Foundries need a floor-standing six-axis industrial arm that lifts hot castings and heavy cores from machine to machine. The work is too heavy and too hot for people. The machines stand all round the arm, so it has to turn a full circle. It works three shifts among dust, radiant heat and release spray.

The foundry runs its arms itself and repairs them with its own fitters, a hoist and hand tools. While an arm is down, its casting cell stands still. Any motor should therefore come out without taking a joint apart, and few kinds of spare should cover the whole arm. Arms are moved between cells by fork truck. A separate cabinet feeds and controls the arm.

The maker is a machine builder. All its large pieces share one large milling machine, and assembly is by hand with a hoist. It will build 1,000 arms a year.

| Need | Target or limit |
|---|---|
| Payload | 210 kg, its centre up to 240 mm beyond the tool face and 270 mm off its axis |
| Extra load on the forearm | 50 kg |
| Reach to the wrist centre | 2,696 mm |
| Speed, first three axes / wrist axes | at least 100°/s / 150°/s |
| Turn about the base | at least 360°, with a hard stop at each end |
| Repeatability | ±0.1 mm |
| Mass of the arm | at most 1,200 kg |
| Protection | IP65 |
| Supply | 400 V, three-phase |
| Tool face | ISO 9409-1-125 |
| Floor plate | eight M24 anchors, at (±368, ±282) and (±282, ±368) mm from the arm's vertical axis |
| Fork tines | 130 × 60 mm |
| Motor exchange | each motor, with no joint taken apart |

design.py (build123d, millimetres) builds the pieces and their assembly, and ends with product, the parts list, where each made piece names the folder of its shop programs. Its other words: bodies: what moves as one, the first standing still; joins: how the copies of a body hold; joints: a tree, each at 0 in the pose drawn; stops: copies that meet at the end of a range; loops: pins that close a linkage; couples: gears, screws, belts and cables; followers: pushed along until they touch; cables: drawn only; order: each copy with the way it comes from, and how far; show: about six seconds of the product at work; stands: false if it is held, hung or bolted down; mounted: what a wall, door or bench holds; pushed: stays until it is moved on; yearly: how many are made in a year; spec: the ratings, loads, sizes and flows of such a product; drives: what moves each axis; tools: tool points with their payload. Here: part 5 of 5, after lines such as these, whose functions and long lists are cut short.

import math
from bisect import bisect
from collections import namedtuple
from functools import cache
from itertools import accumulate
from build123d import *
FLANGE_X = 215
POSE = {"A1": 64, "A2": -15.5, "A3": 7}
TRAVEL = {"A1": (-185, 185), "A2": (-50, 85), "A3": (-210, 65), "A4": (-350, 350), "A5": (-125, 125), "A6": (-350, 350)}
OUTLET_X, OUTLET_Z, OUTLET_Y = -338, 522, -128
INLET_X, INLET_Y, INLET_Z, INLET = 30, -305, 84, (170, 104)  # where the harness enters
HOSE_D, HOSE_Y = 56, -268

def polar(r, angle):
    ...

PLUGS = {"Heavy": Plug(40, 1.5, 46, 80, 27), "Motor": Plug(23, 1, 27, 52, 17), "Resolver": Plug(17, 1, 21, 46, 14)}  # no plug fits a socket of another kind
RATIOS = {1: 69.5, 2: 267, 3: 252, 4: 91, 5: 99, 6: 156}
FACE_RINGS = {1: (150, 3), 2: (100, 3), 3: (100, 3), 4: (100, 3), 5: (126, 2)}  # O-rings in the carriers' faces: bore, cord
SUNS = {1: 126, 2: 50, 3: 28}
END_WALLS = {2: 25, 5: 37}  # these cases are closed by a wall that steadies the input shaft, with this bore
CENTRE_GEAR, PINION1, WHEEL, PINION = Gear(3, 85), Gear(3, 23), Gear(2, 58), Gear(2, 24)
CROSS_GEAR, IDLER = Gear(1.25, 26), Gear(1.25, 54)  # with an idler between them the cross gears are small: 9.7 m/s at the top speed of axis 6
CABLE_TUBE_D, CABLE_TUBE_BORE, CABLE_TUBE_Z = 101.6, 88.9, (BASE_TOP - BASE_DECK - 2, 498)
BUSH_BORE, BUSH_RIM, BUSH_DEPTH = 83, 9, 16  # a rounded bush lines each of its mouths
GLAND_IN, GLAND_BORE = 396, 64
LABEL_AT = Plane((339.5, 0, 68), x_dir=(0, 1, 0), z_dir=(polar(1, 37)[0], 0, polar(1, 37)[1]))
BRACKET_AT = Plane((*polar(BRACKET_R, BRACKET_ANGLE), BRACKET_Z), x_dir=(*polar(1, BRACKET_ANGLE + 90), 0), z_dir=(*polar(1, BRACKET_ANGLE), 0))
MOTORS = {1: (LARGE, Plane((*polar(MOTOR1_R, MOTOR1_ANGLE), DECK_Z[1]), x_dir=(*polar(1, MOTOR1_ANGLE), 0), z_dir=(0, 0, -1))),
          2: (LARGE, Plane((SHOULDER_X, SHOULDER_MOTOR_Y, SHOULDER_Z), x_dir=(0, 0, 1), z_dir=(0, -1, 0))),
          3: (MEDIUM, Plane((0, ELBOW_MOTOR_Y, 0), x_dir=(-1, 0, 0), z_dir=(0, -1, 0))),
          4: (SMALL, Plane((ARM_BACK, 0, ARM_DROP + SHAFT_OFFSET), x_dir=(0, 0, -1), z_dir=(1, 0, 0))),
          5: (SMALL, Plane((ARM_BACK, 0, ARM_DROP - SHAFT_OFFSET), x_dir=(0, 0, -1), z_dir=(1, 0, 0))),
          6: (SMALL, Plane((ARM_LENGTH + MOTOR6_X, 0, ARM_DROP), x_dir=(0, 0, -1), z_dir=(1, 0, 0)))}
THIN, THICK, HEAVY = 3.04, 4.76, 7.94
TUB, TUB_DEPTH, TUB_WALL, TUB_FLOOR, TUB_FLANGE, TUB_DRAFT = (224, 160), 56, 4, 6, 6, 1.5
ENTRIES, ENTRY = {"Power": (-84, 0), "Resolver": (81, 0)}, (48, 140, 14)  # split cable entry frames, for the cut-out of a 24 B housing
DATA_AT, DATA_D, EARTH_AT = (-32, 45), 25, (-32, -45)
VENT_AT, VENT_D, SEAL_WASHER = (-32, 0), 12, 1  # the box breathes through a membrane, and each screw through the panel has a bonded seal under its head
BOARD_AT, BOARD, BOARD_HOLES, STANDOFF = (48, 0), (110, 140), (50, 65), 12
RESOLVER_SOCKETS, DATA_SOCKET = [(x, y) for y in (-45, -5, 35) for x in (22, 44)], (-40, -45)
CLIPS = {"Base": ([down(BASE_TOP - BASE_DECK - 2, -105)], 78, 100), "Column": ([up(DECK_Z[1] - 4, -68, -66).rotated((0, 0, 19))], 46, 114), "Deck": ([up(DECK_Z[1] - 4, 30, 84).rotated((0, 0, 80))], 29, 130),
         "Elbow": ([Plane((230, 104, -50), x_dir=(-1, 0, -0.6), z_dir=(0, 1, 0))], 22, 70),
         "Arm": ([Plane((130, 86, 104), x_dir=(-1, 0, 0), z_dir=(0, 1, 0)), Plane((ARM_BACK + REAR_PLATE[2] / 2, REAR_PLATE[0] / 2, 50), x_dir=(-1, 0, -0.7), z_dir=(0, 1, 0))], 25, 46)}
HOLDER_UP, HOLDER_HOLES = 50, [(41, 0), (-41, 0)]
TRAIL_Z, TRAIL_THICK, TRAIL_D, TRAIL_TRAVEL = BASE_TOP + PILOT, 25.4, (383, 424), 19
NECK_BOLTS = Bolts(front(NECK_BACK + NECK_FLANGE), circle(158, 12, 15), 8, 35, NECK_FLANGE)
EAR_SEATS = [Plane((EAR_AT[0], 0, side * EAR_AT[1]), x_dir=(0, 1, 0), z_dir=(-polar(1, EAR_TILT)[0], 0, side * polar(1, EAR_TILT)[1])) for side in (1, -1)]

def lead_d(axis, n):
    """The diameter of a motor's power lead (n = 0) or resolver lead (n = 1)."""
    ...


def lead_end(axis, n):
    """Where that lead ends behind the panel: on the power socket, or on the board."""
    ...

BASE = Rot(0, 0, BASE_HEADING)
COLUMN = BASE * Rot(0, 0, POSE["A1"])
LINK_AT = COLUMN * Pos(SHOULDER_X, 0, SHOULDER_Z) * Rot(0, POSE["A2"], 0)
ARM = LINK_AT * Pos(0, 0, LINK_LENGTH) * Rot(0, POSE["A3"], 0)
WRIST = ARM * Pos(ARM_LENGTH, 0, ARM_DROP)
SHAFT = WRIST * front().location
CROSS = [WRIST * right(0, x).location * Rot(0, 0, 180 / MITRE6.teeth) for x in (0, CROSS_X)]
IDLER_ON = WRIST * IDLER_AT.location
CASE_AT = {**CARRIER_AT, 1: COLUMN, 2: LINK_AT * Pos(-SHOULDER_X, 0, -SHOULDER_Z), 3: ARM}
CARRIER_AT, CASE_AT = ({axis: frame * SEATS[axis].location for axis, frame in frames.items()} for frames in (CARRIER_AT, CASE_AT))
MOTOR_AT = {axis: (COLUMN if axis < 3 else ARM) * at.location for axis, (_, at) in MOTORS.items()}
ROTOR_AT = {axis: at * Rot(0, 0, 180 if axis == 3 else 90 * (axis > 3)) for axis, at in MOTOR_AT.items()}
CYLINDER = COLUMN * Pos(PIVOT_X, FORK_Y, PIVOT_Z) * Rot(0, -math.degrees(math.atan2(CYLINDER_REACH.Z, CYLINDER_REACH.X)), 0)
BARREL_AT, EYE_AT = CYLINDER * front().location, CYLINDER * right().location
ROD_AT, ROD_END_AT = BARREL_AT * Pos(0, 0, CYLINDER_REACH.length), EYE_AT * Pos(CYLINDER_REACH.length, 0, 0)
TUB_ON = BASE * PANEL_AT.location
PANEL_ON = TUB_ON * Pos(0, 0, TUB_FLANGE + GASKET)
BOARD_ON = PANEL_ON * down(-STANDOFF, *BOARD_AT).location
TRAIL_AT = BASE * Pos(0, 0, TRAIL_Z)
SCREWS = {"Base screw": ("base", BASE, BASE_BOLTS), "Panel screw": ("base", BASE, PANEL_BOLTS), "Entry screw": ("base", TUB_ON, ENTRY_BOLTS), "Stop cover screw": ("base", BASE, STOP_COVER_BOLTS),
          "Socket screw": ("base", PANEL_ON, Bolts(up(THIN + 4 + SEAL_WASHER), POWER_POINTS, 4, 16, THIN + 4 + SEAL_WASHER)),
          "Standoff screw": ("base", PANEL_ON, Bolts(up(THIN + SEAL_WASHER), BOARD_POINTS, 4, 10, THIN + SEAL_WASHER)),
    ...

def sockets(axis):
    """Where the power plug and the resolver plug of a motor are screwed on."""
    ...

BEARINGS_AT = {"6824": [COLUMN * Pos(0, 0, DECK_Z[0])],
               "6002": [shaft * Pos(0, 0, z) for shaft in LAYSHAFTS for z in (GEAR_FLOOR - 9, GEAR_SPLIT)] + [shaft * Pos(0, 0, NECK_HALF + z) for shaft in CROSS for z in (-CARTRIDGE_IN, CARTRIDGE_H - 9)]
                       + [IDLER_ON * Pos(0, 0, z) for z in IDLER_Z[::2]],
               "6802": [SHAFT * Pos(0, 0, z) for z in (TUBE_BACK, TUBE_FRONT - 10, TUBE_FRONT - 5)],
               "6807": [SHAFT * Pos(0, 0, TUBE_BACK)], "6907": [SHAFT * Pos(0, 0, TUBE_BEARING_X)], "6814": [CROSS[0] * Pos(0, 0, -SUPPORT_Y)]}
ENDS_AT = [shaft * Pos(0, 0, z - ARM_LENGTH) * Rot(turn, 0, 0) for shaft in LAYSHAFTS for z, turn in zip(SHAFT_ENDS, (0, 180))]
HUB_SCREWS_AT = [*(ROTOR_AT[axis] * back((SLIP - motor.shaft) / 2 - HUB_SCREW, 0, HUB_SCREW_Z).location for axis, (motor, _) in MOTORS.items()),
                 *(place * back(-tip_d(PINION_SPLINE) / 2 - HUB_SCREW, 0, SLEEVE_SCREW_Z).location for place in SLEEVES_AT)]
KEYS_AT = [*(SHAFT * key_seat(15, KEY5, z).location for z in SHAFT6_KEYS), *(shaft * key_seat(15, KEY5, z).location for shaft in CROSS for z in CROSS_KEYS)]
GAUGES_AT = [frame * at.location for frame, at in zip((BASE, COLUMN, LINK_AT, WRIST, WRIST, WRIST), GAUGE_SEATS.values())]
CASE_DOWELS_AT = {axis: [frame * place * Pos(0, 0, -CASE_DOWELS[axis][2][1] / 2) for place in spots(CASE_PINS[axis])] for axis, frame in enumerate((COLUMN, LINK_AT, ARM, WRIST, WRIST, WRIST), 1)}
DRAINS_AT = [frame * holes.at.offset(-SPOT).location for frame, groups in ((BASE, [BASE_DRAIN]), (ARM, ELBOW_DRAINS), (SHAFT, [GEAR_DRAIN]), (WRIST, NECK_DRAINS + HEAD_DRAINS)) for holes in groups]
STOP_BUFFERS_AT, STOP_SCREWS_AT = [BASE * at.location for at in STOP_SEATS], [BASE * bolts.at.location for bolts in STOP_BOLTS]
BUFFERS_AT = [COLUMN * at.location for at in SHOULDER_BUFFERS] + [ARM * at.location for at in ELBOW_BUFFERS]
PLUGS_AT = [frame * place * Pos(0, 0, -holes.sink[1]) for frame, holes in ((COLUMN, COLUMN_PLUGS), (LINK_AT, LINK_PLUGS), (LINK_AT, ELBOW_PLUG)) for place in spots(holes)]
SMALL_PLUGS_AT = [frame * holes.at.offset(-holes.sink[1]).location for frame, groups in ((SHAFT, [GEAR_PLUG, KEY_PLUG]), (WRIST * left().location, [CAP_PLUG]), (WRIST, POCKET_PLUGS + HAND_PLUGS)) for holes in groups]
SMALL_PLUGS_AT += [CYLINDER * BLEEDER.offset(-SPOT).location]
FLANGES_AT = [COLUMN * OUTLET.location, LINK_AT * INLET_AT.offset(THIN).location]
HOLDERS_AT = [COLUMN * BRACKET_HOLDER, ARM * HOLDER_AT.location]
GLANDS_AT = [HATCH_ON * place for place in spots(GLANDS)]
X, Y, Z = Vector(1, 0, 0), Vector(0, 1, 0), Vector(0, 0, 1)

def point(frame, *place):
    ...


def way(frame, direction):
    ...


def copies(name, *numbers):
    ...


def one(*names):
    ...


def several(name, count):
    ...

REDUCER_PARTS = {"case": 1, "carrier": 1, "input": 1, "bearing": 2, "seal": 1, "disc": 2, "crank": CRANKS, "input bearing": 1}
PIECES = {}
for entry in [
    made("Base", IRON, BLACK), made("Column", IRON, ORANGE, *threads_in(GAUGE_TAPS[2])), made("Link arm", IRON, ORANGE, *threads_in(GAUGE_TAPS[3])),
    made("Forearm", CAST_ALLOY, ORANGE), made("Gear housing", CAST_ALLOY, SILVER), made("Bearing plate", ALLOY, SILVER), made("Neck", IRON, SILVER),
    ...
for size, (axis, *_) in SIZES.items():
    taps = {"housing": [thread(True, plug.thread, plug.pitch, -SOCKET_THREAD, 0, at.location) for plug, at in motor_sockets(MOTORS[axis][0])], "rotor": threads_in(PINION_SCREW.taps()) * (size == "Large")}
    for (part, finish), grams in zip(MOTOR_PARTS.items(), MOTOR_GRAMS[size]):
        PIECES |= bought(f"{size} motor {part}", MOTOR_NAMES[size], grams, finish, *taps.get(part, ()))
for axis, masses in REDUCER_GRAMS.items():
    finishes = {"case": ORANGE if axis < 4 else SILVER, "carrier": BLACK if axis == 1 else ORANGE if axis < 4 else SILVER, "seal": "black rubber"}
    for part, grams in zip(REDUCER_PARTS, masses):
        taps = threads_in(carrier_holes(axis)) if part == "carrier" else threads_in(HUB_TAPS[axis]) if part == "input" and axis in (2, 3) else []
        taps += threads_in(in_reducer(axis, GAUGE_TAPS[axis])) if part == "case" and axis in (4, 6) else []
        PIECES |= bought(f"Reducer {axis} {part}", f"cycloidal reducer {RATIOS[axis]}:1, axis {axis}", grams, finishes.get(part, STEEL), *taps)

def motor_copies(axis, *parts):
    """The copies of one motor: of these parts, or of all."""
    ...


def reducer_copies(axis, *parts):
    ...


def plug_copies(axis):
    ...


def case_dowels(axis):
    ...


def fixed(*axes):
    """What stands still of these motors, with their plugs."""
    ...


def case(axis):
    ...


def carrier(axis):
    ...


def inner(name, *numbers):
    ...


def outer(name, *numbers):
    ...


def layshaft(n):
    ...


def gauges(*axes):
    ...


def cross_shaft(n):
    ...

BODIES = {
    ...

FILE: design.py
    "cylinder": [*one("Cylinder eye", "Eye bearing outer", "Lock nut", "Barrel", "Barrel O-ring", "Cylinder head", "Gland", "Gland O-ring", "Rod seal", "Wiper", "Bellows", "Breather", "Gauge", "Gauge dial", "Fill valve"),
                 *several("Accumulator", 2), "Small plug-8", "Bursting plug-1"],
    "rod": one("Piston rod", "Rod O-ring", "Piston", "Piston seal", "Rod end") + several("Guide ring", 2),
    "link arm": [*one("Link arm", "Fork pin", "Rod end ball", "Inlet plate"), "Hose flange-2", "Carrier dowel-3", "Face O-ring-2", *gauges(3), *copies("Oil plug", 3, 4, 5), *case(2), *carrier(3)],
    "forearm": [*one("Forearm", "Elbow seal", "Gear housing", "Bearing plate", "Hatch cover", "Hatch gasket"), *copies("Small plug", 1, 2), *copies("Drain screw", 2, 3, 4), "Face O-ring-6",
                "Hose holder-2", *gauges(4), *copies("Buffer", 3, 4), *several("Cable gland", 2), *several("Housing dowel", 4), "Elbow clip-1", *several("Arm clip", 2),
                *several("Pinion seal", 2), *outer("6002", 1, 2, 3, 4), *outer("6807"), *case(3), *case(4), *fixed(3, 4, 5, 6)],
    "rotor 3": motor_copies(3, "rotor") + one("Reducer 3 input"),
    "rotor 4": layshaft(1),
    "rotor 5": layshaft(2),
    "rotor 6": [*motor_copies(6, "rotor"), *one("Wrist coupling", "Wrist shaft", "Small mitre gear", "Mitre shim"), *copies("Key", 1, 2), *inner("6802", 1, 2, 3)],
    "input 4": one("Reducer 4 input", "Wheel 4"),
    "wrist tube": [*one("Wrist tube", "Wheel 5", "Large mitre gear"), *several("Tube key", 2), *inner("6807"), *inner("6907"), *outer("6802", 1, 2, 3)],
    "neck": [*one("Neck", "Bearing cartridge", "Cartridge O-ring", "Neck O-ring"), "Face O-ring-3", *copies("Carrier dowel", 4, 5), *copies("Short dowel", 1, 2), *copies("Drain screw", 5, 6, 7, 8),
             *outer("6907"), *outer("6002", 5, 6), *inner("6814"), *carrier(4), *carrier(5)],
    "input 5": ["Reducer 5 input-1", "Large mitre gear-2"],
    "cross shaft 1": cross_shaft(1),
    "swing": [*one("Swing housing", "Cover gasket", "Side cover", "Reducer cap", "Cap O-ring", "Trunnion seal"), "Bearing cartridge-2", "Cartridge O-ring-2", *copies("Small plug", 3, 4, 5, 6, 7), *gauges(5, 6),
              *one("Idler bracket", "Idler shim"), *several("Idler dowel", 2), *inner("6002", 9, 10), "End washer-3", "End screw-3",
              *outer("6814"), *outer("6002", 7, 8), *case(5), *case(6)],
    "idler": one("Idler gear") + outer("6002", 9, 10),
    "cross shaft 2": cross_shaft(2),
    "input 6": ["Reducer 6 input-1", "Small mitre gear-4"],
    "flange": one("Tool flange") + copies("Short dowel", 3) + carrier(6)}
for name, (body, _, bolts) in SCREWS.items():
    BODIES[body] += several(name, len(bolts.points))
for axis in MOTORS:
    BODIES[f"rotor {axis}"] += copies("Hub screw", axis)


def hinge(name, on, moves, frame, direction=Z):
    limits = {"range": [end - POSE.get(name, 0) for end in TRAVEL[name]]} if name in TRAVEL else {}
    return {"name": name, "type": "hinge", "on": on, "moves": moves, "at": list(frame.position), "axis": way(frame, direction), **limits}


def spindle(body, on, frame, direction=Z):
    return hinge(body, on, body, frame, direction)


JOINTS = [
    hinge("A1", "base", "column", CASE_AT[1]), hinge("A2", "column", "link arm", LINK_AT, Y), hinge("A3", "link arm", "forearm", ARM, Y),
    hinge("A4", "forearm", "neck", CASE_AT[4], -Z), hinge("A5", "neck", "swing", WRIST, Y), hinge("A6", "swing", "flange", CASE_AT[6], -Z),
    spindle("centre gear", "column", BEARINGS_AT["6824"][0]), spindle("rotor 1", "column", MOTOR_AT[1], -Z), spindle("rotor 2", "column", MOTOR_AT[2], -Z), spindle("rotor 3", "forearm", MOTOR_AT[3], -Z),
    spindle("rotor 4", "forearm", MOTOR_AT[4]), spindle("rotor 5", "forearm", MOTOR_AT[5]), spindle("rotor 6", "neck", MOTOR_AT[6]),  # rotor 6 lies on axis 4 and turns with it too
    spindle("input 4", "forearm", CASE_AT[4], -Z), spindle("wrist tube", "forearm", BEARINGS_AT["6807"][0]), spindle("input 5", "neck", CASE_AT[5]),
    spindle("cross shaft 1", "neck", BEARINGS_AT["6002"][4]), spindle("idler", "swing", BEARINGS_AT["6002"][8]), spindle("cross shaft 2", "swing", BEARINGS_AT["6002"][6]), spindle("input 6", "swing", CASE_AT[6], -Z),
    {**spindle("cylinder", "column", CYLINDER, Y), "range": [-25, 25]},
    {"name": "rod", "type": "slide", "on": "cylinder", "moves": "rod", "at": point(BARREL_AT, 0, 0, GLAND_IN), "axis": way(BARREL_AT, Z), "range": [-10, 240]},
    {**spindle("trailing stop", "base", TRAIL_AT), "range": [-TRAIL_TRAVEL, TRAIL_TRAVEL], "lifts_off": True}]


def geared(follows, drive, ratio, *between):
    return {"follows": follows, "drive": drive, "ratio": ratio, "between": list(between)}


def reduced(follows, axis, sign):
    return {**geared(follows, f"A{axis}", sign * RATIOS[axis], *one(f"Reducer {axis} input", f"Reducer {axis} {'case' if axis in END_WALLS else 'crank' if axis in SUNS else 'carrier'}")), "unit": True}


SPUR_RATIO = WHEEL.teeth / PINION.teeth
# The wrist tube also turns with A4, and cross shaft 1 with A5; the controller adds these shares to motors 5 and 6. Each couple names its main drive only
COUPLES = [
    reduced("centre gear", 1, -1), geared("rotor 1", "centre gear", -CENTRE_GEAR.teeth / PINION1.teeth, *one("Pinion 1", "Reducer 1 input")), reduced("rotor 2", 2, 1), reduced("rotor 3", 3, 1),
    reduced("input 4", 4, 1), geared("rotor 4", "input 4", -SPUR_RATIO, *one("Pinion shaft 4", "Wheel 4")),
    reduced("input 5", 5, 1), geared("wrist tube", "input 5", 1, *several("Large mitre gear", 2)), geared("rotor 5", "wrist tube", -SPUR_RATIO, *one("Pinion shaft 5", "Wheel 5")),
    reduced("input 6", 6, 1), geared("cross shaft 2", "input 6", -1, *copies("Small mitre gear", 3, 4)), geared("idler", "cross shaft 2", -CROSS_GEAR.teeth / IDLER.teeth, "Idler gear-1", "Cross gear-2"),
    geared("cross shaft 1", "idler", -IDLER.teeth / CROSS_GEAR.teeth, "Cross gear-1", "Idler gear-1"), geared("rotor 6", "cross shaft 1", 1, *several("Small mitre gear", 2))]

# With the payload 240 beyond the flange and 270 off its axis, and 50 kg on the forearm,
# A3 holds 4,400, A4 and A5 1,100 and A6 560. A2 holds up to 10,400, of which the counterbalancer leaves its motor 4,800 at most in any pose.
RATINGS = {1: (5600, 14000, 123), 2: (5900, 15000, 115), 3: (5100, 11000, 112), 4: (1400, 3600, 179), 5: (1500, 3600, 172), 6: (950, 2000, 219)}
DRIVES = [{"joint": f"A{axis}", "by": motor_copies(axis, "stator", "rotor"), "rated": rated, "peak": peak, "speed": speed, "brake": True, **({"with": "A4"} if axis > 4 else {})}
          for axis, (rated, peak, speed) in RATINGS.items()]  # motor 6 turns with A5 as well as with A4

# Screws, and the threads of the counterbalancer's head, piston and rod end, are set with threadlocker, and the bearing plate lies on flange sealant; neither is listed as a join
# Shaft seals are drawn at their nominal sizes
# Mitre gears and couplings are warmed to 150 C, and the wrist shaft's bearings to 110 C; they slide on without a press, and shrink tight.
# Each mitre gear's thrust goes into a shoulder, a bearing's inner ring or a shim on one.
PRESSED = [("Cable tube-1", "Base-1"), ("Pivot pin-1", "Column-1"), ("Deck seal-1", "Column-1"), ("Elbow seal-1", "Forearm-1"), ("Rod seal-1", "Gland-1"), ("Eye bearing outer-1", "Cylinder eye-1"),
           ("Wiper-1", "Gland-1"), ("Trunnion seal-1", "Swing housing-1"), *zip(several("Rear coupling", 2), copies("Shaft end", 1, 3)),
           *zip(several("Carrier dowel", 5) + several("Short dowel", 5), one("Base", "Column", "Link arm", *["Neck"] * 4, "Tool flange", "Base", "Base")),
           *((copy, link) for axis, link in enumerate(one("Column", "Link arm", "Forearm", "Bearing plate", "Swing housing", "Swing housing"), 1) for copy in case_dowels(axis)),
           *((copy, "Forearm-1") for copy in copies("Housing dowel", 3, 4)), *((copy, "Swing housing-1") for copy in several("Idler dowel", 2)), *((copy, "Cable tube-1") for copy in several("Tube bush", 2)),
           *((copy, "Gear housing-1") for copy in several("Housing dowel", 2) + several("Pinion seal", 2) + outer("6807")),
           *zip(inner("6002", *range(1, 9)), one("Pinion shaft 4") * 2 + one("Pinion shaft 5") * 2 + copies("Cross shaft", 1, 1, 2, 2)), *((copy, "Idler gear-1") for copy in outer("6002", 9, 10)),
           *zip(inner("6824") + outer("6907") + outer("6814"), one("Reducer 1 input", "Neck", "Swing housing")),
           *((copy, "Wrist tube-1") for copy in one("Wheel 5", "Large mitre gear") + inner("6807") + inner("6907")),
           *((copy, "Wrist shaft-1") for copy in one("Small mitre gear", "Wrist coupling") + inner("6802", 1, 2, 3)),
           *((copy, f"Cross shaft-{n}") for n in (1, 2) for copy in cross_shaft(n)[1:3]),
           ("Wheel 4-1", "Reducer 4 input-1"), ("Large mitre gear-2", "Reducer 5 input-1"), ("Small mitre gear-4", "Reducer 6 input-1")]
WELDED = [(f"Shaft end-{k}", f"Connecting shaft-{(k + 1) // 2}") for k in (1, 2, 3, 4)]  # TIG fillets all round; the shaft is then straightened and balanced
GLUED = [("Name plate-1", "Base-1"), *zip(several("Feeler sleeve", 6), several("Mastering cartridge", 6))]  # the sleeves with retaining compound
JOINS = [*([*pair, "press"] for pair in PRESSED), *([*pair, "weld"] for pair in WELDED), *([*pair, "glue"] for pair in GLUED),
         ["Bellows-1", "Gland-1", "clamp"]]  # its other cuff is clamped on the rod and draws the folds apart; it is drawn at one length


# ---- Order of assembly
def put(names, frame=None, direction=Z, travel=0):
    return {"put": names if isinstance(names, list) else [names], **({"from": way(frame, direction), "travel": travel} if frame else {})}


def steer(name, frame, *moves):
    return {"put": name if isinstance(name, list) else [name], "path": [list(Vector(way(frame, move)) * move.length) for move in moves]}


def drive(name):
    _, frame, bolts = SCREWS[name]
    return put(several(name, len(bolts.points)), frame * bolts.at.location, Z, bolts.length + 10)


def group(name, *steps):
    return {"group": name, "steps": list(steps)}


def rings(name, n, frame, direction, travel):
    return put(inner(name, n) + outer(name, n), frame, direction, travel)


def keys(*numbers):
    return [put(f"Key-{n}", KEYS_AT[n - 1], Z, 10) for n in numbers]


def each(name, places, *numbers, travel=30):
    return [put(f"{name}-{n}", places[n - 1], Z, travel) for n in numbers]


def gauge(axis):
    """A mastering cartridge is given its feeler, and screwed in."""
    cartridge, *feeler = gauges(axis)
    return [group(f"gauge {axis}", put(cartridge), put(feeler, GAUGES_AT[axis - 1], Z, 35)), put(f"@gauge {axis}", GAUGES_AT[axis - 1], Z, 80)]


def sealed_reducer(axis):
    parts = [part for part in REDUCER_PARTS if part != "input" or axis not in (2, 3)]  # these input gears go in with their motors
    face = [put({1: "Base O-ring-1", 5: "Neck O-ring-1"}.get(axis, f"Face O-ring-{axis - 1}"), CASE_AT[axis], -Z, 20)] if axis in FACE_RINGS else []
    steady = [rings("6824", 1, COLUMN, Z, 30)] * (axis == 1)
    return group(f"reducer {axis}", put(reducer_copies(axis, *parts)), put(reducer_copies(axis, "O-ring"), CASE_AT[axis], Z, 260), *face, *steady)


def plugs(axis):
    return put(plug_copies(axis), MOTOR_AT[axis], -Z, 20)


def pins(axis):
    return put(case_dowels(axis), CASE_DOWELS_AT[axis][0], Z, 30)


def motor_on(axis, hub, travel, *more):
    """The motor is given its hub on the bench, and goes in with it."""
    return [group(f"motor {axis}", put(motor_copies(axis)), put(hub, MOTOR_AT[axis], Z, 90), *more, put(f"Hub screw-{axis}", ROTOR_AT[axis], -X, 15)),
            put(f"@motor {axis}", MOTOR_AT[axis], -Z, travel), drive(f"Motor {axis} screw"), plugs(axis)]


def cartridge(n):
    """A cross shaft is given its inner bearing and its mitre gear, slides into its cartridge, and is shut in by the outer bearing."""
    shaft = CROSS[n - 1]
    return group(f"cartridge {n}", put(f"Cross shaft-{n}"), rings("6002", 2 * n + 3, shaft, -Z, 40), *keys(2 * n + 1), put(f"Small mitre gear-{n + 1}", shaft, -Z, 30),
                 put(f"Bearing cartridge-{n}", shaft, Z, 70), rings("6002", 2 * n + 4, shaft, Z, 40), put(f"Cartridge O-ring-{n}", shaft, -Z, 50))


def connecting_shaft(n):
    return group(f"shaft {n}", put(f"Connecting shaft-{n}"), *(put(f"Shaft end-{k}", ENDS_AT[k - 1], -Z, 30) for k in (2 * n - 1, 2 * n)), put(f"Rear coupling-{n}", SHAFT, -Z, 40), put(f"Spline O-ring-{n}", SHAFT, Z, 60))


def pinion(n):
    """A pinion shaft, with both its bearings pressed on."""
    return group(f"pinion {n}", put(f"Pinion shaft {n + 3}-1"), rings("6002", 2 * n - 1, SHAFT, -Z, 80), rings("6002", 2 * n, SHAFT, Z, 20))


WRIST_ORDER = [
    group("gear housing", put("Gear housing-1"), rings("6807", 1, SHAFT, Z, 60), put(several("Housing dowel", 2), SHAFT, Z, 20)),
    group("bearing plate", put("Bearing plate-1"), pins(4)), pinion(1), pinion(2),
    group("wrist tube", put("Wrist tube-1"), rings("6907", 1, SHAFT, Z, 80), put("Tube key-2", SHAFT, X, 10)),
    group("idler", put("Idler gear-1"), rings("6002", 9, IDLER_ON, -Z, 20), put("Idler shim-1", IDLER_ON, Z, 20), rings("6002", 10, IDLER_ON, Z, 20)),
    cartridge(1), cartridge(2), sealed_reducer(4), sealed_reducer(5), sealed_reducer(6),
    group("hand drive", put("@reducer 6"), put("Small mitre gear-4", SHAFT, -Z, 30)),
    group("swing drive", put("@reducer 5"), put("Large mitre gear-2", WRIST, -Y, 40)),
    group("wrist", put("Neck-1"), put(copies("Carrier dowel", 4, 5), SHAFT, -Z, 20), *each("Drain screw", DRAINS_AT, 5, 6),
          put("@wrist tube", SHAFT, -Z, 260), steer("Large mitre gear-1", WRIST, 38 * X, 110 * Y),
          put("Wrist shaft-1", SHAFT, -Z, 420), rings("6802", 1, SHAFT, -Z, 40), *(steer(inner("6802", n) + outer("6802", n), WRIST, 40 * X, 80 * Y) for n in (2, 3)),
          steer("Mitre shim-1", WRIST, 30 * X, 80 * Y), *keys(1), steer("Key-2", WRIST, 4 * Y, 30 * X, 80 * Y), steer("Small mitre gear-1", WRIST, 26 * X, 90 * Y), *each("Drain screw", DRAINS_AT, 7, 8),
          put("@reducer 4", SHAFT, -Z, 220), *(steer(f"Neck screw-{n}", SHAFT, 45 * Z, Vector(place)) for n, place in enumerate(NECK_BOLTS.points, 1)), put("@bearing plate", SHAFT, -Z, 130), put("Wheel 4-1", SHAFT, -Z, 90),
          put("@pinion 1", SHAFT, -Z, 60), put("Tube key-1", SHAFT, X, 10), put("Wheel 5-1", SHAFT, -Z, 70), put("@pinion 2", SHAFT, -Z, 60), put("@gear housing", SHAFT, -Z, 130), drive("Housing screw"),
          put(several("Pinion seal", 2), SHAFT, -Z, 50), *each("Small plug", SMALL_PLUGS_AT, 1), *each("Drain screw", DRAINS_AT, 4),
          put("Wrist coupling-1", SHAFT, -Z, 90), put("Face O-ring-6", SHAFT, -Z, 20), put(motor_copies(6), SHAFT, -Z, 70), drive("Motor 6 screw"), put("Hub screw-6", ROTOR_AT[6], -X, 60), *each("Small plug", SMALL_PLUGS_AT, 2),
          put(several("Front coupling", 2), SHAFT, -Z, 40), *each("Hub screw", HUB_SCREWS_AT, 7, 8)),
    put(copies("Housing dowel", 3, 4), ARM, X, 20), put("@wrist", ARM, X, 300), drive("Wrist screw"), *gauge(4),
    group("swing housing", put("Swing housing-1"), rings("6814", 1, WRIST, Y, 200), put("Trunnion seal-1", WRIST, Y, 200), pins(5), pins(6), put(several("Idler dowel", 2), WRIST, -Y, 40)),
    put("@swing housing", SHAFT, Z, 220), put("@cartridge 1", WRIST, -Y, 110), drive("Trunnion screw"), put("@cartridge 2", WRIST, -Y, 110), drive("Cartridge screw"),
    *keys(4, 6), put("Idler bracket-1", WRIST, -Y, 40), drive("Idler screw"), put(several("Cross gear", 2), WRIST, -Y, 40), put("@idler", WRIST, -Y, 40),
    put(several("End washer", 3), WRIST, -Y, 20), put(several("End screw", 3), WRIST, -Y, 30),
    put("Cover gasket-1", WRIST, -Y, 20), put("Side cover-1", WRIST, -Y, 20), drive("Cover screw"),
    put(copies("Short dowel", 1, 2), WRIST, Y, 70), put("@swing drive", WRIST, Y, 110), drive("Carrier screw"), put("Cap O-ring-1", WRIST, Y, 20), put("Reducer cap-1", WRIST, Y, 30), drive("Cap screw"), *each("Small plug", SMALL_PLUGS_AT, 3, 4, 5, 6, 7),
    put("@hand drive", SHAFT, Z, 80), drive("Hand screw"), group("flange", put("Tool flange-1"), put("Short dowel-3", SHAFT, -Z, 20)), put("@flange", SHAFT, Z, 30), drive("Flange screw"), *gauge(5), *gauge(6)]

BALANCER_ORDER = [
    group("piston", put("Piston rod-1"), put("Rod O-ring-1", BARREL_AT, -Z, 50), put("Piston-1", BARREL_AT, -Z, 50), put("Piston seal-1", BARREL_AT, -Z, 30),
          {"put": several("Guide ring", 2), "in_place": "opened"}),
    group("gland", put("Gland-1"), put("Rod seal-1", BARREL_AT, -Z, 20), put("Wiper-1", BARREL_AT, Z, 20), put("Gland O-ring-1", BARREL_AT, -Z, 20)),
    group("eye", put("Cylinder eye-1"), put(one("Eye bearing inner", "Eye bearing outer"), EYE_AT, Z, 60), put("Breather-1", BARREL_AT, -Y, 20)),
    group("balancer", put("Barrel-1"), put("Barrel O-ring-1", BARREL_AT, Z, 20), put("Cylinder head-1", BARREL_AT, Z, 50), put("@piston", BARREL_AT, -Z, 500),
          put("Lock nut-1", BARREL_AT, -Z, 50), put("@eye", BARREL_AT, -Z, 40),
          put("@gland", BARREL_AT, Z, 180), drive("Gland screw"), put("Bellows-1", BARREL_AT, Z, 130), put(one("Rod end", "Rod end ball"), BARREL_AT, Z, 40),
          *each("Small plug", SMALL_PLUGS_AT, 8), put("Bursting plug-1", CYLINDER, -Z, 20),
          *each("Accumulator", [CYLINDER * at.location for at in EAR_SEATS], 1, 2), put(one("Gauge", "Gauge dial"), EYE_AT, Z, 20), put("Fill valve-1", EYE_AT, Z, 20))]

ORDER = [
    put("Base-1"), put("Base clip-1", BASE, -Z, 220), put("Cable tube-1", BASE, Z, 50), put("Tube bush-1", BASE, -Z, 40), put("Carrier dowel-1", BASE, Z, 30), *each("Drain screw", DRAINS_AT, 1), put("Name plate-1", BASE * LABEL_AT.location, Z, 20),
    put(several("Stop buffer", 2), BASE, Z, 60), *each("Stop screw", STOP_SCREWS_AT, 1, 2, travel=75), put(copies("Short dowel", 4, 5), BASE, Z, 20), put("Trailing stop-1", BASE, Z, 280),
    sealed_reducer(1), sealed_reducer(2), sealed_reducer(3),
    group("column", put("Column-1"), pins(1), put("@reducer 1", COLUMN, -Z, 120), drive("Ring screw"), put("Carrier dowel-2", COLUMN, -Y, 30), put("Pivot pin-1", COLUMN, -Y, 60),
          *each("Buffer", BUFFERS_AT, 1, 2, travel=20), *each("Oil plug", PLUGS_AT, 1, 2)),
    put("@column", BASE, Z, 280), drive("Base screw"), put("Deck seal-1", BASE, Z, 30), put("Tube bush-2", BASE, Z, 30), steer("Stop cover-1", BASE, 9 * Z, -120 * X), drive("Stop cover screw"), *gauge(1),
    steer("Column clip-1", COLUMN, 14 * Z, 60 * Y, 340 * Z), put("Deck clip-1", COLUMN, Z, 340), put("Face O-ring-4", MOTOR_AT[1], -Z, 340),
    *motor_on(1, "Pinion 1-1", 340, put("End plate-1", MOTOR_AT[1], Z, 30), drive("Pinion screw")),
    group("link arm", put("Link arm-1"), pins(2), put("@reducer 2", LINK_AT, Y, 120), drive("Drum screw"), put("Carrier dowel-3", LINK_AT, Y, 30), *each("Oil plug", PLUGS_AT, 3, 4, 5),
          put("Inlet plate-1", LINK_AT, -Z, 20), put("Hose flange-2", LINK_AT, -Z, 20), drive("Inlet screw")),
    put("@link arm", COLUMN, -Y, 200), drive("Shoulder screw"), *gauge(2), put("Face O-ring-5", MOTOR_AT[2], -Z, 200), *motor_on(2, "Reducer 2 input-1", 420),
    group("forearm", put("Forearm-1"), put("Elbow seal-1", ARM, -Y, 110), pins(3), put("@reducer 3", ARM, -Y, 220), drive("Arm screw"), *each("Buffer", BUFFERS_AT, 3, 4, travel=20), *each("Drain screw", DRAINS_AT, 2, 3),
          *motor_on(3, "Reducer 3 input-1", 320), put("Hose holder-2", ARM, Z, 20), drive("Holder screw"), put(["Elbow clip-1", *several("Arm clip", 2)], ARM, Y, 20)),
    put("@forearm", ARM, Y, 120), drive("Elbow screw"), *gauge(3),
    *WRIST_ORDER,
    # Motors 4 and 5 go in with their shafts. The sleeves' funnels catch the shafts' noses, in view and in reach through the hand hole, and the free pinions turn until the splines enter.
    *(step for n in (1, 2) for step in (connecting_shaft(n), *motor_on(n + 3, f"@shaft {n}", 950))),
    *(steer(plug, ARM, -20 * X, 90 * Y) for plug in plug_copies(6)), put("Hatch gasket-1", ARM, Y, 20),
    group("hatch", put("Hatch cover-1"), put(several("Cable gland", 2), ARM, Y, 20)), put("@hatch", ARM, Y, 30), drive("Hatch screw"),
    *BALANCER_ORDER, {**put("@balancer", COLUMN, -Y, 160), "turn": {"at": list(CYLINDER.position), "axis": way(CYLINDER, Y), "angle": 13}},
    put("Pivot cap-1", COLUMN, -Y, 30), drive("Pivot screw"), put("Fork pin-1", COLUMN, -Y, 170), drive("Fork screw"),
    put("Hose flange-1", COLUMN, -Y, 20), drive("Outlet screw"),
    group("hose bracket", put("Hose bracket-1"), put("Hose holder-1", COLUMN, Z, 20), drive("Clamp screw"), put(several("Clamp nut", 2), COLUMN, -Z, 20)),
    put("@hose bracket", COLUMN * BRACKET_AT.location, Z, 30), drive("Bracket screw"),
    group("panel", put("Connector panel-1"), put("Power socket-1", PANEL_ON, Z, 40), put(several("Seal washer", 4), PANEL_ON, Z, 30), drive("Socket screw"), put(several("Panel nut", 4), PANEL_ON, -Z, 30),
          put(one("Data socket", "Box vent"), PANEL_ON, Z, 30), put(one("Socket nut", "Vent nut"), PANEL_ON, -Z, 25), put("Earth washer-1", PANEL_ON, -Z, 10), drive("Earth stud"), put("Earth nut-1", PANEL_ON, Z, 30),
          put(several("Standoff", 4), PANEL_ON, -Z, 10), put(copies("Seal washer", 5, 6, 7, 8), PANEL_ON, Z, 10), drive("Standoff screw"), put("Converter board-1", PANEL_ON, -Z, 20), drive("Board screw")),
    group("board box", put("Board box-1"), put(one("Power entry", "Resolver entry"), PANEL_ON, -Z, 20), drive("Entry screw")),
    put("@board box", PANEL_ON, Z, 90), put("Panel gasket-1", PANEL_ON, Z, 20), put("@panel", PANEL_ON, Z, 50), drive("Panel screw")]


# ---- Harness. A station is a body, a place and a heading.
def stations(body, frame, *rows):
    return [(body, Vector(point(frame, *place)), Vector(way(frame, Vector(heading)))) for place, heading in rows]


def laid(route, offset=(0, 0)):
    """The stations of one strand of a bundle, which keeps its place in it."""
    across, strand = Vector(way(BASE, Y)), []
    for body, place, heading in route:
        across = (across - heading * across.dot(heading)).normalized()
        strand.append((body, place + across * offset[0] + heading.cross(across) * offset[1], heading))
    return strand


def clipped(name, body, frame, n=0):
    """The two ends of a clip."""
    feet, _, height = CLIPS[name]
    return stations(body, frame * feet[n].location, ((-10, 0, height), X), ((10, 0, height), X))


def cable(d, route, finish="#161616 rubber"):
    return {"d": d, "finish": finish, "through": [[body, list(place), list(heading)] for body, place, heading in route]}


RISER = [*stations("base", BASE, ((-190, 0, 102), (1, 0, -0.05)), ((-95, 0, 100), X), ((0, 0, CABLE_TUBE_Z[0] - 5), Z)), *stations("column", COLUMN, ((0, 0, CABLE_TUBE_Z[1] + BUSH_RIM), Z))]
IN_COLUMN = stations("column", COLUMN * CLIPS["Column"][0][0].location, ((0, 0, CLIPS["Column"][2]), -X))
IN_COLUMN += stations("column", COLUMN, ((-180, -56, 560), (-1, 0.3, -0.5)), ((OUTLET_X + 62, -32, OUTLET_Z + 4), (-1, 0, -0.1)), ((OUTLET_X, -94, OUTLET_Z), -Y))
LOWER_HOSE = [*stations("column", FLANGES_AT[0], ((0, 0, 2), Z), ((0, 0, 34), Z)), *stations("column", HOLDERS_AT[0], ((0, 40, HOLDER_UP), -Y), ((0, -24, HOLDER_UP), -Y)),
              *stations("column", COLUMN, ((120, -345, 464), (1, 0.16, 0.2))), *stations("link arm", FLANGES_AT[1], ((0, 0, 36), -Z), ((0, 0, 2), -Z))]
IN_LINK = stations("link arm", LINK_AT, ((INLET_X, INLET_Y, INLET_Z + 36), Z), ((0, -290, 600), Z))
UPPER_HOSE = [*stations("link arm", LINK_AT, ((0, -272, 960), Z), ((0, -284, 1040), (0, -0.3, 1)), ((48, -346, 1208), (0.65, 0, 1)), ((176, -254, 1300), (0.6, 0.85, 0.1))),
              *stations("forearm", HOLDERS_AT[1], ((0, -30, HOLDER_UP), Y), ((0, 36, HOLDER_UP), Y))]
TO_ARM = IN_COLUMN + LOWER_HOSE + IN_LINK + UPPER_HOSE
ON_DECK = clipped("Deck", "column", COLUMN)
TO_REAR = [*stations("forearm", ARM, ((270, 138, 140), (-1, 0.1, -0.35))), *clipped("Arm", "forearm", ARM), *clipped("Arm", "forearm", ARM, 1)]
BRANCHES = {1: ON_DECK + stations("column", COLUMN, ((41, 150, 672), Z), ((41, 150, 722), Z)), 2: ON_DECK + stations("column", COLUMN, ((56, 200, 720), (0.25, 1, 0.7))),
            3: stations("forearm", ARM, ((350, 156, 96), (-0.25, 0.55, -1))) + clipped("Elbow", "forearm", ARM),
            4: TO_REAR, 5: TO_REAR,
            6: stations("forearm", ARM, ((400, 160, 126), (0.5, 1, -0.5)), ((462, 222, 34), (0.3, 0, -1)))}
# Where the power lead and the resolver lead of each motor lie in their branch, as radius and angle: side by side they fill its clips
PACKED = {1: ((7.1, 180), (10.2, 270)), 2: ((7.1, 0), (10.2, 90)), 3: ((3.6, 0), (7.1, 180)), 4: ((6.1, 0), (8.4, 90)), 5: ((6.1, 180), (8.4, 270)), 6: ((8, 0), (8, 180))}


def ending(axis, n):
    """The last stations of a motor's power lead (n = 0) or resolver lead (n = 1)."""
    body, end = "column" if axis < 3 else "forearm", -PLUGS[MOTORS[axis][0].sockets[n][0]].length
    r, side = {1: (50, 74), 2: (52, 52), 3: (52, 76)}.get(axis, (46, 46))[n], {1: Vector(polar(1, 164)), 3: -X}.get(axis, Y)
    arch = end - r - {1: 34, 3: 60}.get(axis, 0) * n
    turns = [(side * 2 * r + Z * end, -Z)] * (axis in (4, 5)) + [(side * r + Z * arch, -side)] * (axis < 6)
    gland = stations(body, GLANDS_AT[n], ((0, 0, 28), -Z), ((0, 0, -9), -Z), ((42, 0, -50.8), X)) if axis == 6 else []
    return gland + stations(body, sockets(axis)[n], *turns, ((0, 0, end), Z))


def lead(axis, n):
    start = stations("base", PANEL_ON, ((*lead_end(axis, n), -STANDOFF - 8 if n else THIN - 24), -Z)) + stations("base", TUB_ON, ((*lead_end(axis, n), -TUB_DEPTH - ENTRY[2] - 2), -Z))
    trunk = laid(RISER + stations("column", COLUMN, ((0, 0, 566), Z)), polar(31, {1: (60, -30), 2: (0, 30)}[axis][n])) if axis < 3 else laid(RISER + TO_ARM, polar(18 if n else 12, 90 * axis + 45 * n))
    return cable(lead_d(axis, n), start + trunk + laid(BRANCHES[axis], polar(*PACKED[axis][n])) + ending(axis, n))


# Supply: the cabinet, which is left out, holds the six inverters, the brake outputs and the stop circuit that cuts them.
#   600 V link, which gives 424 V against a back EMF of 390 V at top speed; 22 A rated and 56 A for a second at motors 1 to 3, 8 and 21 A at the others:
#     power socket (70 A) -> power lead 1 to 6 (three phases, earth, and 24 V 1.5 A for the brake) -> motor 1 to 6; 4 mm2 and 70 A plugs at motors 1 to 3, 1.5 mm2 and 30 A at the others
#   24 V, 0.3 A: data socket -> data lead -> converter board, which makes 5 V for itself and for the resolvers' excitation
#   resolver and winding sensor of motor 1 to 6 -> resolver lead 1 to 6 (four screened pairs) -> converter board, which reads each winding differentially -> data lead, RS-422 -> cabinet
#   earth: stud -> earth lead -> power socket
# The hose flanges hold the hose clear of the edges behind them. The hatch cover and its glands are part of the harness: with the cover off, a hand reaches the plugs of motor 6.
CABLES = [*(lead(axis, n) for axis in MOTORS for n in (0, 1)), cable(HOSE_D, LOWER_HOSE + IN_LINK + UPPER_HOSE),
          cable(5, stations("base", PANEL_ON, ((*DATA_AT, THIN - 18), -Z), ((*DATA_AT, -24), -Z)) + stations("base", BOARD_ON, ((DATA_SOCKET[0] - 20, DATA_SOCKET[1], 32), X), ((*DATA_SOCKET, 12), -Z), ((*DATA_SOCKET, 8), -Z))),
          cable(5, stations("base", PANEL_ON, ((*EARTH_AT, -6 - SEAL_WASHER), -Z), ((*EARTH_AT, THIN - 24), -Z), ((EARTH_AT[0] - 21, EARTH_AT[1], THIN - 45), -X), ((EARTH_AT[0] - 42, EARTH_AT[1], THIN - 24), Z)), "#9bb52a plastic")]

product = {
    "name": "Six-axis heavy-payload arm, foundry version",
    "yearly": 1000,
    "pieces": PIECES,
    "bodies": BODIES,
    "joins": JOINS,
    "joints": JOINTS,
    "loops": [{"between": ["rod", "link arm"], "at": list(ROD_END_AT.position), "axis": way(LINK_AT, Y)}],
    "couples": COUPLES,
    "followers": [{"joint": "trailing stop", "between": ["Trailing stop-1", "Reducer 1 case-1"], "pushed": True}],
    "stops": [{"joint": "trailing stop", "at": side * TRAIL_TRAVEL, "between": ["Trailing stop-1", f"Stop buffer-{n}"]} for n, side in ((1, 1), (2, -1))],
    "drives": DRIVES,
    "tools": [{"on": "Tool flange-1", "at": point(WRIST, FLANGE_X, 0, 0), "payload_kg": 210}],
    "cables": CABLES,
    "order": ORDER,
    "stands": False,
    "mounted": ["Base-1"],
    "show": [{"move": {"A1": -100, "A2": 50, "A3": 5, "A5": 43}, "seconds": 1.6}, {"move": {"A2": 72, "A3": 8, "A5": 18, "A6": 90}, "seconds": 0.8},
             {"move": {"A2": 30, "A3": -10, "A5": 78}, "seconds": 0.9}, {"move": {"A1": 90, "A2": 40, "A3": -45, "A4": 180, "A5": -50, "A6": -180}, "seconds": 2},
             {"move": {"A1": 0, "A2": 0, "A3": 0, "A4": 0, "A5": 0, "A6": 0}, "seconds": 1.4}],
    "spec": {"grams": 1070000, "volts": 400, "ip": 65, "mates": [["Tool flange-1", "PCD 125"]],  # IP65 is that of the gears, the motors and the board's box; the hollows of base and column drain
             "loads": [{"on": "Tool flange-1", "newtons": 2060, "way": [0, 0, -1]}, {"in": "Barrel-1", "bar": 300}]},
}
